Hello,

We supply hotels, guest houses and gift shops, and we'd like you to design a hand bell for reception desks and dining tables. A guest picks it up by the handle, gives it a light shake and puts it back. It is also sold as a present, so it should look good from every side. We expect to sell 5,000 a year.

It should ring with a light turn of the wrist, whichever way round it is held, and be heard clearly 10 m away in a quiet lobby. Between uses it stands level on its mouth. It must fit our gift box, 90 x 90 x 180 mm inside, and weigh no more than 320 g, as some of our guests are elderly. Please allow at least 85 mm of handle, so that a whole adult hand can hold it clear of the bell.

It will get knocked over. Someone may then lean on the handle with 100 N while the bell lies on its side, and nothing should break or stay bent. Children will pull at whatever they find inside, so nothing may come away under a 20 N tug.

The rooms are heated and dry in winter and humid in summer. The handle must not work loose and rattle over the seasons. If it ever does, the staff should be able to put it right without tools. The bell is wiped with a damp cloth and must stay bright.

The maker is a general metalware firm with presses, spinning and turning lathes, milling, a foundry, polishing and plating. It buys in plastic mouldings, woodwork, wire parts, springs and standard fasteners.

Kind regards,
Purchasing, table and reception goods

---

**What the bell has to survive**

Three demands pull against each other. The bell wants mass to be heard at 10 m, the guest wants less than 320 g, and the handle has to stay tight through dry winters. The worst load is the 100 N lean. A fallen bell rests on its lip and on the grip of its handle, so it is a beam on two supports, and the joint between bell and handle lies between them.

I divide the 180 mm box height into 52 mm of bell, 95.5 mm of handle and 12.5 mm of end knob, 160 mm in all. The mouth is 75 mm across, which leaves 7.5 mm for padding on each side of the box.

**Where the weight goes**

Spun sheet would make a light bell quickly. But 1 mm of brass over this outline, about 9,500 mm², weighs only some 80 g, and so thin a wall dents when the bell is knocked over. I choose cast brass, CC754S, with a wall of about 2.5 to 3.5 mm. That puts roughly 215 g in the bell. Another millimetre all over would add at least 60 g and break the mass limit.

A brass handle would match the bell, but this shape holds about 24 cm³, or 200 g in brass. In acacia it weighs under 20 g, so the handle is wood. The whole bell then comes to about 280 g.

**Keeping wood tight on brass**

A stud screwed into the end grain is simple, but once the wood thread wears nobody can tighten it. Instead I bore the handle through and clamp it. An M4 x 100 threaded rod runs from a hanger under the crown to a cap nut, the finial, on top. The grain runs along the rod, the direction in which wood moves least.

A plain clamp isn't enough. At 410 N the 87 mm of free rod stretches only 410 x 87 / (8.78 x 200,000) = 0.02 mm, so a few hundredths of shrinkage would slacken it. A 16 mm disc spring under the crown cures that. It is 1.05 mm high when free and 0.7 mm as fitted, where it presses with 410 N. If the wood loses 0.1 mm, just over 300 N remains. The finial needs about 0.2 x 410 N x 4 mm = 0.33 Nm, a hard twist for bare fingers on a small smooth part. So its collar is 14 mm across, with six hollows for the fingers. That still clears the table by 1 mm when the bell lies on its side.

The hanger's 8 mm spigot passes through the 8.1 mm hole in the crown and 8.8 mm into the handle's 8.2 mm socket. It holds the two within 0.17 mm of a common axis and carries the side load, so the thin rod doesn't have to. Two flats on the spigot, 6.8 mm apart, fit between two flats in the crown's hole, 6.9 mm apart. Without them the hanger could turn with the rod while the finial is tightened.

**A clapper that strikes the right place**

The mouth has a turned cone, 15 mm high, for the ball to strike. Here the wall is free to flex, and the smooth face meets the ball the same way all round. The clapper is cast iron, 24 mm from eye to ball, with a 14.5 mm ball that weighs about 11 g. A closed wire ring joins its eye to the hanger's, so it swings in every direction. The ball meets the cone 12.2 to 12.6 mm above the rim, after a swing of 32 to 34 degrees.

This has a price. At rest in the raised bell the ball hangs 5 mm below the rim. A clapper 7 mm shorter would clear the table by 2 mm, but it would strike about 18 mm up, above the cone and on rough cast wall. I keep the longer one and give the ring slack. The clapper can rise 6 mm before its eye meets the hanger, so the bell still stands on its rim.

The 20 N tug sizes the wire. With the ring's gap at the side, the bending moment opposite is 20 x 6.5 = 130 Nmm. In 2 mm wire that gives 130 / 0.785 = 166 MPa, against a yield of 355 for S355. Wire of 1.5 mm would reach 390 MPa and start to open.

**Shapes the shop can make**

At 5,000 a year a sand pattern suits the bell better than a steel die. It is cast crown up over a core, with a ring on the casting for the chuck. The hollow opens toward the mouth by at least 4 degrees and turns into the crown on a generous curve. The outside and the mouth are turned, which makes the wall equally thick all round where it rings, and the shallow rings on the outside come from the same cut. The crown's hole is drilled at 6.8 mm, and a broach pushed through in a press gives it its two flats. Buffing and nickel plating keep it bright. Above the cone the inside keeps its cast grain.

The handle is turned against a tailstock. Its 4.5 mm bore is drilled from both ends, because it is long for so thin a drill. Then it is stained and varnished. The neck is 13.6 mm across and the grip swells to 23.5 mm.

Finial and hanger are turned from C360 brass bar and share one tapped hole: 8.4 mm of thread in a 10.4 mm drilling. The rod enters the hanger by 7.3 mm and the finial by 6 mm, so 2.4 mm stays free above its tip and the finial can't bottom before it clamps. The hanger's eye is milled flat, drilled and countersunk, and the spigot's flats are milled in line with it. The six hollows in the finial's collar are milled 1 mm deep. Both parts are nickel plated.

The clapper is sand cast lying flat; its gate is turned off and its eye drilled. The link is bent as an open ring, zinc plated, and pressed shut at assembly. Handle and link are bought in, made to order; rod and disc spring are standard parts.

**Putting it together**

The rod goes into the hanger with strong thread locker. Hanger and clapper are hooked into the open link, which is pressed shut. The disc spring slides down the rod onto the spigot, with its outer edge toward the crown. This group goes up through the bell from inside, with the spigot's flats in line with the crown's. The handle drops over the rod, and the finial draws everything tight while the crown keeps the hanger from turning. The finial gets a weak thread locker, which can be broken to nip it up later, though perhaps not by hand.

**Check against the brief**

- Box, 90 x 90 x 180 mm: met, at 75 mm across and 160 mm tall. With the clapper hanging out it is 165 mm.
- Mass, 320 g: met, at about 280 g.
- Handle, 85 mm: met, at 95.5 mm.
- Stands level: met, with 1 mm of clapper lift to spare. The iron ball does rest on the counter, and could mark a soft polish. That stays open: to lift it clear, the clapper must become 7 mm shorter and the turned face must reach past 18 mm, with the sound tried again.
- Rings in any direction: met, since the ball reaches the cone all round. How light a shake is enough is to be tested.
- Heard at 10 m: to be tested.
- 20 N tug: met. The link is the weakest piece, at about half its yield.
- 100 N lean: to be tested. The grip touches the table 83 mm up the handle. At the neck's groove the wood sees 2,970 Nmm / 193 mm³ = 15 MPa, which is low against the 80 MPa or more that sound acacia bears in bending. With the load at the handle's foot, the joint carries 100 x 49.5 x 83 / 132.5 = 3,100 Nmm. The clamp holds 410 x 9 = 3,700 Nmm before the handle tips right over its edge, but one side starts to open at about 1,100. Once the wood has lost 0.1 mm the clamp holds under 3,000, so the handle would rock until the spring is pressed harder. The joint should close again afterwards. Samples must prove that, and that the lip stays round, also when the bell is knocked over.
- Tight through the seasons: the spring covers 0.1 mm of shrinkage with just over 300 N left. A winter in a heated room is to be tested.
- Put right without tools: not met. One hand holds the bell, whose crown keeps the hanger from turning, and two fingers turn the finial. On a smooth 11.5 mm collar 0.33 Nm would take 330 / 11.5 = 29 N of friction at each finger, or a pinch of about 70 N on smooth nickel, which is all that many hands have. At 14 mm it takes 330 / 14 = 24 N, or a pinch of about 58 N, and less with the hollows to push against. But the fingers also have to overcome the thread locker, which may take more than the clamping itself. Before release, samples must show whether the spring alone keeps the finial from working loose, so that the locker there can be left out. The model still has it.
- Stays bright: not met yet. The nickel suits a damp cloth, but the clapper is bare cast iron in the model and will rust in damp, so it needs a coat that outlasts the blows, or another metal, before release.
- Good looks from every side: to be tested. Bell and handle are turned, so they look the same all round, but the buyer has yet to judge a sample.
- 5,000 a year: met, with ordinary foundry and lathe work.

One weak spot remains in the casting. At the top of the cone only 0.5 mm is turned away, so a core that shifts could leave a patch of rough skin there. The foundry has to locate the core well.

design.py (build123d, millimetres) builds the pieces and their assembly, and ends with product, the parts list, where each made piece names the folder of its shop programs. Its other words: bodies: what moves as one, the first standing still; joins: how the copies of a body hold; joints: a tree, each at 0 in the pose drawn; flexible: thin and springy; stops: copies that meet at the end of a range; order: each copy with the way it comes from, and how far; show: about six seconds of the product at work; set: formed after fitting; slack: loose by nature, but captive; yearly: how many are made in a year; spec: the ratings, loads, sizes and flows of such a product; turn: leaves its place by turning.

FILE: design.py
"""Table hand bell: a cast bell and a turned handle, clamped between the finial and the clapper's hanger."""
from math import cos, hypot, radians, sin, sqrt

from build123d import *


# Bell; stations are (radius, height above the rim)
MOUTH_D, BELL_H = 75, 52
RIM_W, RIM_EDGE, LIP_H = 2.5, 0.4, 2.5
FLARE_RINGS = [(33, 7.5), (29.5, 13), (27.2, 16.8)]  # where each ring ends
RING_RISE = 0.4
WAIST_FOOT, WAIST_R = (26.2, 17.5), 38
LOWER_BEAD = [(20.1, 35), (19.8, 37.2)]
UPPER_BEAD = [(19.5, 39.2), (19, 41.2)]
BEAD_RISE = 0.55
DOME_R = 16
SEAT_D, SEAT_H, SEAT_EDGE = 24, 3, 0.8
BAND_R, BAND_H, BAND_STEP = 25.1, 15, 0.5  # the bright turned cone in the mouth, which the ball strikes
THROAT, THROAT_R = (17, 37), 45  # the wall as cast
CROWN_Z, CROWN_FLAT_D = 45.5, 16  # underside of the crown
SPOT_D, SPOT_DEPTH = 17, 2.5  # seat of the spring washer
CROWN_HOLE_D = 8.1  # on the hanger's spigot
CROWN_DRILL_D, CROWN_FLATS = 6.8, 6.9  # drilled, then broached to two flats that keep the hanger from turning

# Handle; stations are (radius, height above its foot)
HANDLE_L, FOOT_R, TIP_R = 95.5, 9, 5.3
BASE_BEAD_D, BASE_BEAD_H = 22.5, 6.5
FILLET_R = 9.5  # the narrow flats beside the cove
COVE_FROM, COVE_TO, COVE_DEPTH = 7.8, 14.8, 1.4
BEAD_FROM, BEAD_TO = 16, 22.3
RING_END, RING_SWELL = (8.7, 25.4), 0.5
NECK = (6.8, 38)
GRIP_D, GRIP_Z = 23.5, 77  # the large bead has the same diameter
HOLLOW_SHARE = 0.7  # of the rise from neck to grip
GROOVES, GROOVE_W, GROOVE_DEPTH = (34, 38, 75, 80), 0.6, 0.5
BORE_D = 4.5  # ISO 273 clearance for M4
SOCKET_D, SOCKET_DEPTH = 8.2, 10  # on the hanger's spigot

# Finial, a cap nut
FINIAL_H, KNOB_D = 12.5, 8
COLLAR_D, COLLAR_H = 14, 5  # clears the table by 1 when the bell lies on its side
COLLAR_HOLLOWS, COLLAR_HOLLOW_R, COLLAR_HOLLOW_DEPTH = 6, 2.5, 1  # for bare fingers
COLLAR_FOOT_R, COLLAR_FOOT_H = 4.8, 1  # the narrow ring between collar and wood
KNOB_UNDERCUT = 25  # degrees that the knob runs on below its equator

# Tie rod, and its blind hole in finial and hanger
THREAD_D, PITCH, TAP_DRILL_D = 4, 0.7, 3.3  # ISO metric M4
TAP_DEPTH, DRILL_DEPTH, DRILL_POINT, LEAD_IN = 8.4, 10.4, 1, 0.2
ROD_L, ROD_CHAMFER = 100, 0.45
ROD_HOME = 7.3  # screwed into the hanger, which leaves 6 for the finial

# Spring washer under the crown, DIN 2093 B 16
WASHER_D, WASHER_HOLE_D, WASHER_T = 16, 8.2, 0.6
WASHER_H = 0.7  # as fitted, 1.05 when free: it presses with 410 N, and follows the wood as that shrinks

# Hanger, a collared eye nut; its origin is the middle of the collar's seat
SPIGOT_D, SPIGOT_L, SPIGOT_CHAMFER = 8, 13.5, 0.5  # centres washer, crown and handle
SPIGOT_FLATS = 6.8  # across, between the flats of the crown's hole
FLANGE_D, FLANGE_T = 12, 1.5
LUG_D, LUG_T, LUG_DROP = 8, 2.5, 5.3  # the flat eye, and its middle below the seat
LUG_HOLE_D, LUG_LAND = 4, 1  # countersunk from both sides, so that the link rocks freely
LUG_SINK_D = LUG_HOLE_D + LUG_T - LUG_LAND

# Link between hanger and clapper; its origin is its middle
WIRE_D, LINK_R = 2, 6.5
LINK_ANGLE, OPEN_R = 358, 7.5  # as pressed shut, and its radius while open

# Clapper; its origin is the middle of the eye
BALL_D = 14.5
CLAPPER_L = 24  # eye to ball; it hangs 5 past the rim, and rises in the link's 6 of slack, so the bell stands level
EYE_D, EYE_T, EYE_EDGE, EYE_DRAFT = 11.5, 4.4, 0.8, 3
EYE_HOLE_D, EYE_CHAMFER = 6.4, 0.3
STEM = [(3.5, 8, 3.8), (7, 5.8, 5), (11, 5.7, 5.5), (19, 6.7, 6.6)]  # below the eye, wide, thick

# Places along the axis
HANGER_Z = CROWN_Z + SPOT_DEPTH - WASHER_H
ROD_Z = HANGER_Z + SPIGOT_L - ROD_HOME
FINIAL_Z = BELL_H + HANDLE_L
PIVOT_Z = HANGER_Z - LUG_DROP - (LUG_HOLE_D + LUG_T) / 2  # the link wraps round the foot of the hanger's eye
LINK_INSIDE = LINK_R - WIRE_D / 2
LINK_DROP = LINK_INSIDE - hypot(LUG_T, LUG_LAND) / 2  # pivot to link
HANG = sqrt(LINK_INSIDE ** 2 - (EYE_T / 2 - EYE_CHAMFER) ** 2) + EYE_HOLE_D / 2  # link to eye
SWING = 34.4  # of link and clapper, from the axis to the wall
TILT = 11.2
UP_FROM_BASE = (Align.CENTER, Align.CENTER, Align.MIN)
DOWN_FROM_TOP = (Align.CENTER, Align.CENTER, Align.MAX)


def bell_outside():
    lip = (MOUTH_D / 2, LIP_H)
    with BuildLine() as outside:
        FilletPolyline((MOUTH_D / 2 - RIM_W / 2, 0), (MOUTH_D / 2, 0), lip, radius=RIM_EDGE)
        for foot, top in zip([lip, *FLARE_RINGS], FLARE_RINGS):
            SagittaArc(foot, top, -RING_RISE)
        Line(FLARE_RINGS[-1], WAIST_FOOT)
        RadiusArc(WAIST_FOOT, LOWER_BEAD[0], WAIST_R)
        SagittaArc(*LOWER_BEAD, -BEAD_RISE)
        Line(LOWER_BEAD[1], UPPER_BEAD[0])
        SagittaArc(*UPPER_BEAD, -BEAD_RISE)
        dome = RadiusArc(UPPER_BEAD[1], (SEAT_D / 2, BELL_H - SEAT_H), -DOME_R)
        FilletPolyline(dome @ 1, (SEAT_D / 2, BELL_H), (0, BELL_H), radius=SEAT_EDGE)
    return outside.line


def bell_mouth():
    with BuildLine() as mouth:
        FilletPolyline((MOUTH_D / 2 - RIM_W / 2, 0), (MOUTH_D / 2 - RIM_W, 0), (BAND_R, BAND_H), radius=RIM_EDGE)
        Line((BAND_R, BAND_H), (BAND_R - BAND_STEP, BAND_H))
    return mouth.line


def bell_hollow():
    with BuildLine() as hollow:
        wall = RadiusArc((BAND_R - BAND_STEP, BAND_H), THROAT, THROAT_R)
        corner = TangentArc(THROAT, (CROWN_FLAT_D / 2, CROWN_Z), tangent=wall % 1)
        Line(corner @ 1, (0, CROWN_Z))
    return hollow.line


def make_bell():
    curves = [bell_outside(), bell_mouth(), bell_hollow()]
    with BuildPart() as bell:
        with BuildSketch(Plane.XZ):
            with BuildLine():
                add(curves)
                Line((0, CROWN_Z), (0, BELL_H))
            make_face()
        revolve(axis=Axis.Z)
        with Locations(-Plane.XY.offset(CROWN_Z)):
            CounterBoreHole(CROWN_DRILL_D / 2, SPOT_D / 2, SPOT_DEPTH)
        with BuildSketch(Plane.XY.offset(CROWN_Z)):
            Circle(CROWN_HOLE_D / 2)
            Rectangle(CROWN_FLATS, SPOT_D, mode=Mode.INTERSECT)
        extrude(amount=BELL_H - CROWN_Z, mode=Mode.SUBTRACT)
    return bell.part


def handle_outside():
    neck, grip = Vector(NECK), Vector(GRIP_D / 2, GRIP_Z)
    turn = neck + (grip - neck) * HOLLOW_SHARE
    with BuildLine() as outside:
        ThreePointArc((FOOT_R, 0), (BASE_BEAD_D / 2, BASE_BEAD_H / 2), (FILLET_R, BASE_BEAD_H))
        Line((FILLET_R, BASE_BEAD_H), (FILLET_R, COVE_FROM))
        SagittaArc((FILLET_R, COVE_FROM), (FILLET_R, COVE_TO), COVE_DEPTH)
        Line((FILLET_R, COVE_TO), (FILLET_R, BEAD_FROM))
        SagittaArc((FILLET_R, BEAD_FROM), (FILLET_R, BEAD_TO), FILLET_R - GRIP_D / 2)
        SagittaArc((FILLET_R, BEAD_TO), RING_END, -RING_SWELL)
        TangentArc(neck, RING_END, tangent=(0, -1))
        hollow = TangentArc(neck, turn, tangent=(0, 1))
        TangentArc(turn, grip, tangent=hollow % 1)
        TangentArc(grip, (TIP_R, HANDLE_L), tangent=(0, 1))
    return outside.line


def groove_floors():
    outside = handle_outside()
    return [(outside.intersect(Axis((0, z, 0), (1, 0, 0)))[0].X - GROOVE_DEPTH, z) for z in GROOVES]


def make_handle():
    outside, floors = handle_outside(), groove_floors()
    with BuildPart() as handle:
        with BuildSketch(Plane.XZ):
            with BuildLine():
                add(outside)
                Polyline((TIP_R, HANDLE_L), (0, HANDLE_L), (0, 0), (FOOT_R, 0))
            make_face()
            with Locations(floors):
                Rectangle(2 * GROOVE_DEPTH, GROOVE_W, align=(Align.MIN, Align.CENTER), mode=Mode.SUBTRACT)
        revolve(axis=Axis.Z)
        with Locations(-Plane.XY):
            CounterBoreHole(BORE_D / 2, SOCKET_D / 2, SOCKET_DEPTH)
    return handle.part


def finial_outside():
    with BuildLine() as outside:
        knob = CenterArc((0, FINIAL_H - KNOB_D / 2), KNOB_D / 2, -KNOB_UNDERCUT, 90 + KNOB_UNDERCUT)
        foot = Line((COLLAR_FOOT_R, 0), (COLLAR_FOOT_R, COLLAR_FOOT_H))
        collar = SagittaArc(foot @ 1, (COLLAR_FOOT_R, COLLAR_H), COLLAR_FOOT_R - COLLAR_D / 2)
        TangentArc(knob @ 0, collar @ 1, tangent=-(knob % 0))
    return outside.line


def tapped_hole():
    with BuildPart() as hole:
        Cone(THREAD_D / 2 + LEAD_IN, THREAD_D / 2, LEAD_IN, align=UP_FROM_BASE)
        Cylinder(THREAD_D / 2, TAP_DEPTH, align=UP_FROM_BASE)
        Cylinder(TAP_DRILL_D / 2, DRILL_DEPTH, align=UP_FROM_BASE)
        with Locations((0, 0, DRILL_DEPTH)):
            Cone(TAP_DRILL_D / 2, 0, DRILL_POINT, align=UP_FROM_BASE)
    return hole.part


def make_finial():
    outside, hole = finial_outside(), tapped_hole()
    with BuildPart() as finial:
        with BuildSketch(Plane.XZ):
            with BuildLine():
                add(outside)
                Polyline((0, FINIAL_H), (0, 0), (COLLAR_FOOT_R, 0))
            make_face()
        revolve(axis=Axis.Z)
        add(hole, mode=Mode.SUBTRACT)
        with PolarLocations(COLLAR_D / 2 + COLLAR_HOLLOW_R - COLLAR_HOLLOW_DEPTH, COLLAR_HOLLOWS,
                            start_angle=180 / COLLAR_HOLLOWS):
            Cylinder(COLLAR_HOLLOW_R, FINIAL_H, align=UP_FROM_BASE, mode=Mode.SUBTRACT)
    return finial.part


def hanger_spigot():
    with BuildLine() as spigot:
        Polyline((SPIGOT_D / 2 - SPIGOT_CHAMFER, SPIGOT_L), (SPIGOT_D / 2, SPIGOT_L - SPIGOT_CHAMFER), (SPIGOT_D / 2, 0),
                 (FLANGE_D / 2, 0), (FLANGE_D / 2, -FLANGE_T))
    return spigot.line


def hanger_lug():
    with BuildLine() as lug:
        end = CenterArc((0, -LUG_DROP), LUG_D / 2, -90, 90)
        Polyline(end @ 1, (LUG_D / 2, -FLANGE_T), (FLANGE_D / 2, -FLANGE_T))
    return lug.line


def make_hanger():
    curves, hole = [hanger_spigot(), hanger_lug()], tapped_hole()
    with BuildPart() as hanger:
        with BuildSketch(Plane.XZ):
            with BuildLine():
                add(curves)
                Polyline((0, -LUG_DROP - LUG_D / 2), (0, SPIGOT_L), (SPIGOT_D / 2 - SPIGOT_CHAMFER, SPIGOT_L))
            make_face()
        revolve(axis=Axis.Z)
        with BuildSketch(Plane.XY):
            Circle(FLANGE_D / 2)
            Rectangle(SPIGOT_FLATS, 2 * FLANGE_D, mode=Mode.SUBTRACT)
        extrude(amount=SPIGOT_L, mode=Mode.SUBTRACT)
        with Locations(-Plane.XY.offset(SPIGOT_L)):
            add(hole, mode=Mode.SUBTRACT)
        with BuildSketch(Plane.XY.offset(-FLANGE_T)):
            Circle(FLANGE_D / 2)
            Rectangle(LUG_T, FLANGE_D, mode=Mode.SUBTRACT)
        extrude(amount=-LUG_DROP - LUG_D / 2, mode=Mode.SUBTRACT)
        with Locations([Plane((side * LUG_T / 2, 0, -LUG_DROP), z_dir=(side, 0, 0)) for side in (1, -1)]):
            Hole(LUG_HOLE_D / 2)
            Cone(LUG_HOLE_D / 2, LUG_SINK_D / 2, (LUG_T - LUG_LAND) / 2, align=DOWN_FROM_TOP, mode=Mode.SUBTRACT)
    return hanger.part


def make_link(radius=LINK_R):
    """radius: larger while the link is open; its gap lies toward -x."""
    angle = LINK_ANGLE * LINK_R / radius
    with BuildPart() as link:
        with BuildLine(Plane.XZ) as path:
            CenterArc((LINK_R - radius, 0), radius, -angle / 2, angle)
        with BuildSketch(Plane(path.line @ 0, z_dir=path.line % 0)):
            Circle(WIRE_D / 2)
        sweep()
    return link.part


def make_tie_rod():
    with BuildPart() as rod:
        Cylinder(THREAD_D / 2, ROD_L, align=DOWN_FROM_TOP)
        chamfer(rod.edges().filter_by(GeomType.CIRCLE), ROD_CHAMFER)
    return rod.part


def clapper_casting():
    with BuildPart() as casting:
        with BuildSketch(Plane.XZ):
            Circle(EYE_D / 2)
        extrude(amount=EYE_T / 2, both=True, taper=EYE_DRAFT)
        fillet(casting.faces().filter_by(Axis.Y).edges(), EYE_EDGE)
        for below, wide, thick in STEM:
            with BuildSketch(Plane.XY.offset(-below)):
                Ellipse(wide / 2, thick / 2)
        loft()
        with Locations((0, 0, -CLAPPER_L)):
            Sphere(BALL_D / 2)
    return casting.part


def make_clapper():
    casting = clapper_casting()
    with BuildPart() as clapper:
        add(casting)
        with Locations(Plane.XZ.offset(EYE_T / 2), Plane.ZX.offset(EYE_T / 2)):
            CounterSinkHole(EYE_HOLE_D / 2, EYE_HOLE_D / 2 + EYE_CHAMFER, EYE_T, 90)
    return clapper.part


def make_washer():
    with BuildPart() as washer:
        with BuildSketch(Plane.XZ):
            Polygon((WASHER_HOLE_D / 2, 0), (WASHER_D / 2, WASHER_H - WASHER_T), (WASHER_D / 2, WASHER_H),
                    (WASHER_HOLE_D / 2, WASHER_T), align=None)
        revolve(axis=Axis.Z)
    return washer.part


POSE = Pos(0, 0, MOUTH_D / 2 * cos(radians(TILT)) + LIP_H * sin(radians(TILT))) * Rot(0, 90 + TILT, 0)
SWUNG = POSE * Pos(0, 0, PIVOT_Z) * Rot(0, -SWING, 0)
LINK = SWUNG * Pos(0, 0, -LINK_DROP)

if __name__ == "__main__":
    assembly = Compound(children=[
        POSE * make_bell(),  # Bell-1
        POSE * Pos(0, 0, BELL_H) * make_handle(),  # Handle-1
        POSE * Pos(0, 0, FINIAL_Z) * make_finial(),  # Finial-1
        POSE * Pos(0, 0, ROD_Z + ROD_L) * make_tie_rod(),  # Tie rod-1
        POSE * Pos(0, 0, HANGER_Z) * make_washer(),  # Washer-1
        POSE * Pos(0, 0, HANGER_Z) * make_hanger(),  # Hanger-1
        LINK * make_link(),  # Link-1
        LINK * Pos(0, 0, -HANG) * Rot(0, 0, 90) * make_clapper(),  # Clapper-1
    ])

AXIS, ACROSS, UP_CHAIN = POSE.z_axis.direction, LINK.x_axis.direction, LINK.z_axis.direction
THROUGH_GAP = {"at": LINK.position + ACROSS * (LINK_R - OPEN_R), "axis": [0, 1, 0], "angle": 90}
M4 = {"d": THREAD_D, "pitch": PITCH, "male": False}

product = {
    "name": "Table hand bell",
    "yearly": 5000,
    "pieces": {
        "Bell": {"folder": "bell", "material": "brass CC754S", "finish": "nickel"},
        "Handle": {"folder": "handle", "material": "acacia", "finish": "mahogany"},
        "Finial": {"folder": "finial", "material": "brass C360", "finish": "nickel",
                   "threads": [{**M4, "from": [0, 0, 0], "to": [0, 0, TAP_DEPTH]}]},
        "Hanger": {"folder": "hanger", "material": "brass C360", "finish": "nickel",
                   "threads": [{**M4, "from": [0, 0, SPIGOT_L], "to": [0, 0, SPIGOT_L - TAP_DEPTH]}]},
        "Link": {"folder": "link", "material": "structural steel S355", "finish": "zinc steel", "set": True},
        "Clapper": {"folder": "clapper", "material": "cast iron", "finish": "cast iron"},
        "Tie rod": {"bought": f"ROD M{THREAD_D}x{ROD_L}"},
        "Washer": {"bought": "disc spring DIN 2093 B, 16 x 8.2 x 0.6, 410 N", "material": "spring steel 51CrV4",
                   "finish": "phosphated, dark grey", "grams": 0.7, "flexible": True},
    },
    "bodies": {"bell": ["Bell-1", "Handle-1", "Finial-1", "Tie rod-1", "Washer-1", "Hanger-1"],
               "link": ["Link-1"], "clapper": ["Clapper-1"]},
    # Thread locker: strong in the hanger, weak in the finial, which can still be nipped up
    "joins": [["Hanger-1", "Tie rod-1", "glue"], ["Finial-1", "Tie rod-1", "glue"]],
    # Linked eyes: the ball reaches the band all round
    "joints": [{"name": "swing", "type": "ball", "on": "bell", "moves": "link", "at": SWUNG.position, "axis": [0, 1, 0],
                "slack": True},
               {"name": "eye", "type": "ball", "on": "link", "moves": "clapper", "at": LINK.position - UP_CHAIN * LINK_R,
                "axis": [0, 1, 0], "slack": True}],
    "stops": [{"joint": "swing.turn", "at": at, "between": ["Clapper-1", "Bell-1"]} for at in (0, 2 * SWING)],
    "order": [
        {"put": ["Bell-1"]},
        {"group": "hanger", "steps": [
            {"put": ["Hanger-1"]},
            {"put": ["Tie rod-1"], "from": AXIS, "travel": SPIGOT_L},
            {"put": ["Link-1"], "turn": THROUGH_GAP, "path": [UP_CHAIN * -15]},
            {"put": ["Clapper-1"], "turn": THROUGH_GAP, "path": [ACROSS * -15]},
            {"put": ["Washer-1"], "from": AXIS, "travel": SPIGOT_L + ROD_L}]},
        {"put": ["@hanger"], "from": -AXIS, "travel": FINIAL_Z + FINIAL_H},
        {"put": ["Handle-1"], "from": AXIS, "travel": HANDLE_L + FINIAL_H},
        {"put": ["Finial-1"], "from": AXIS, "travel": FINIAL_H},
    ],
    "show": [{"move": {"swing.turn": to}, "seconds": 0.75} for to in (2 * SWING, 0) * 4],
    "spec": {"size": [None, MOUTH_D, None], "grams": 280,
             "loads": [{"on": "Handle-1", "newtons": 100, "way": [0, 0, -1]}]},  # a hand's full force
}
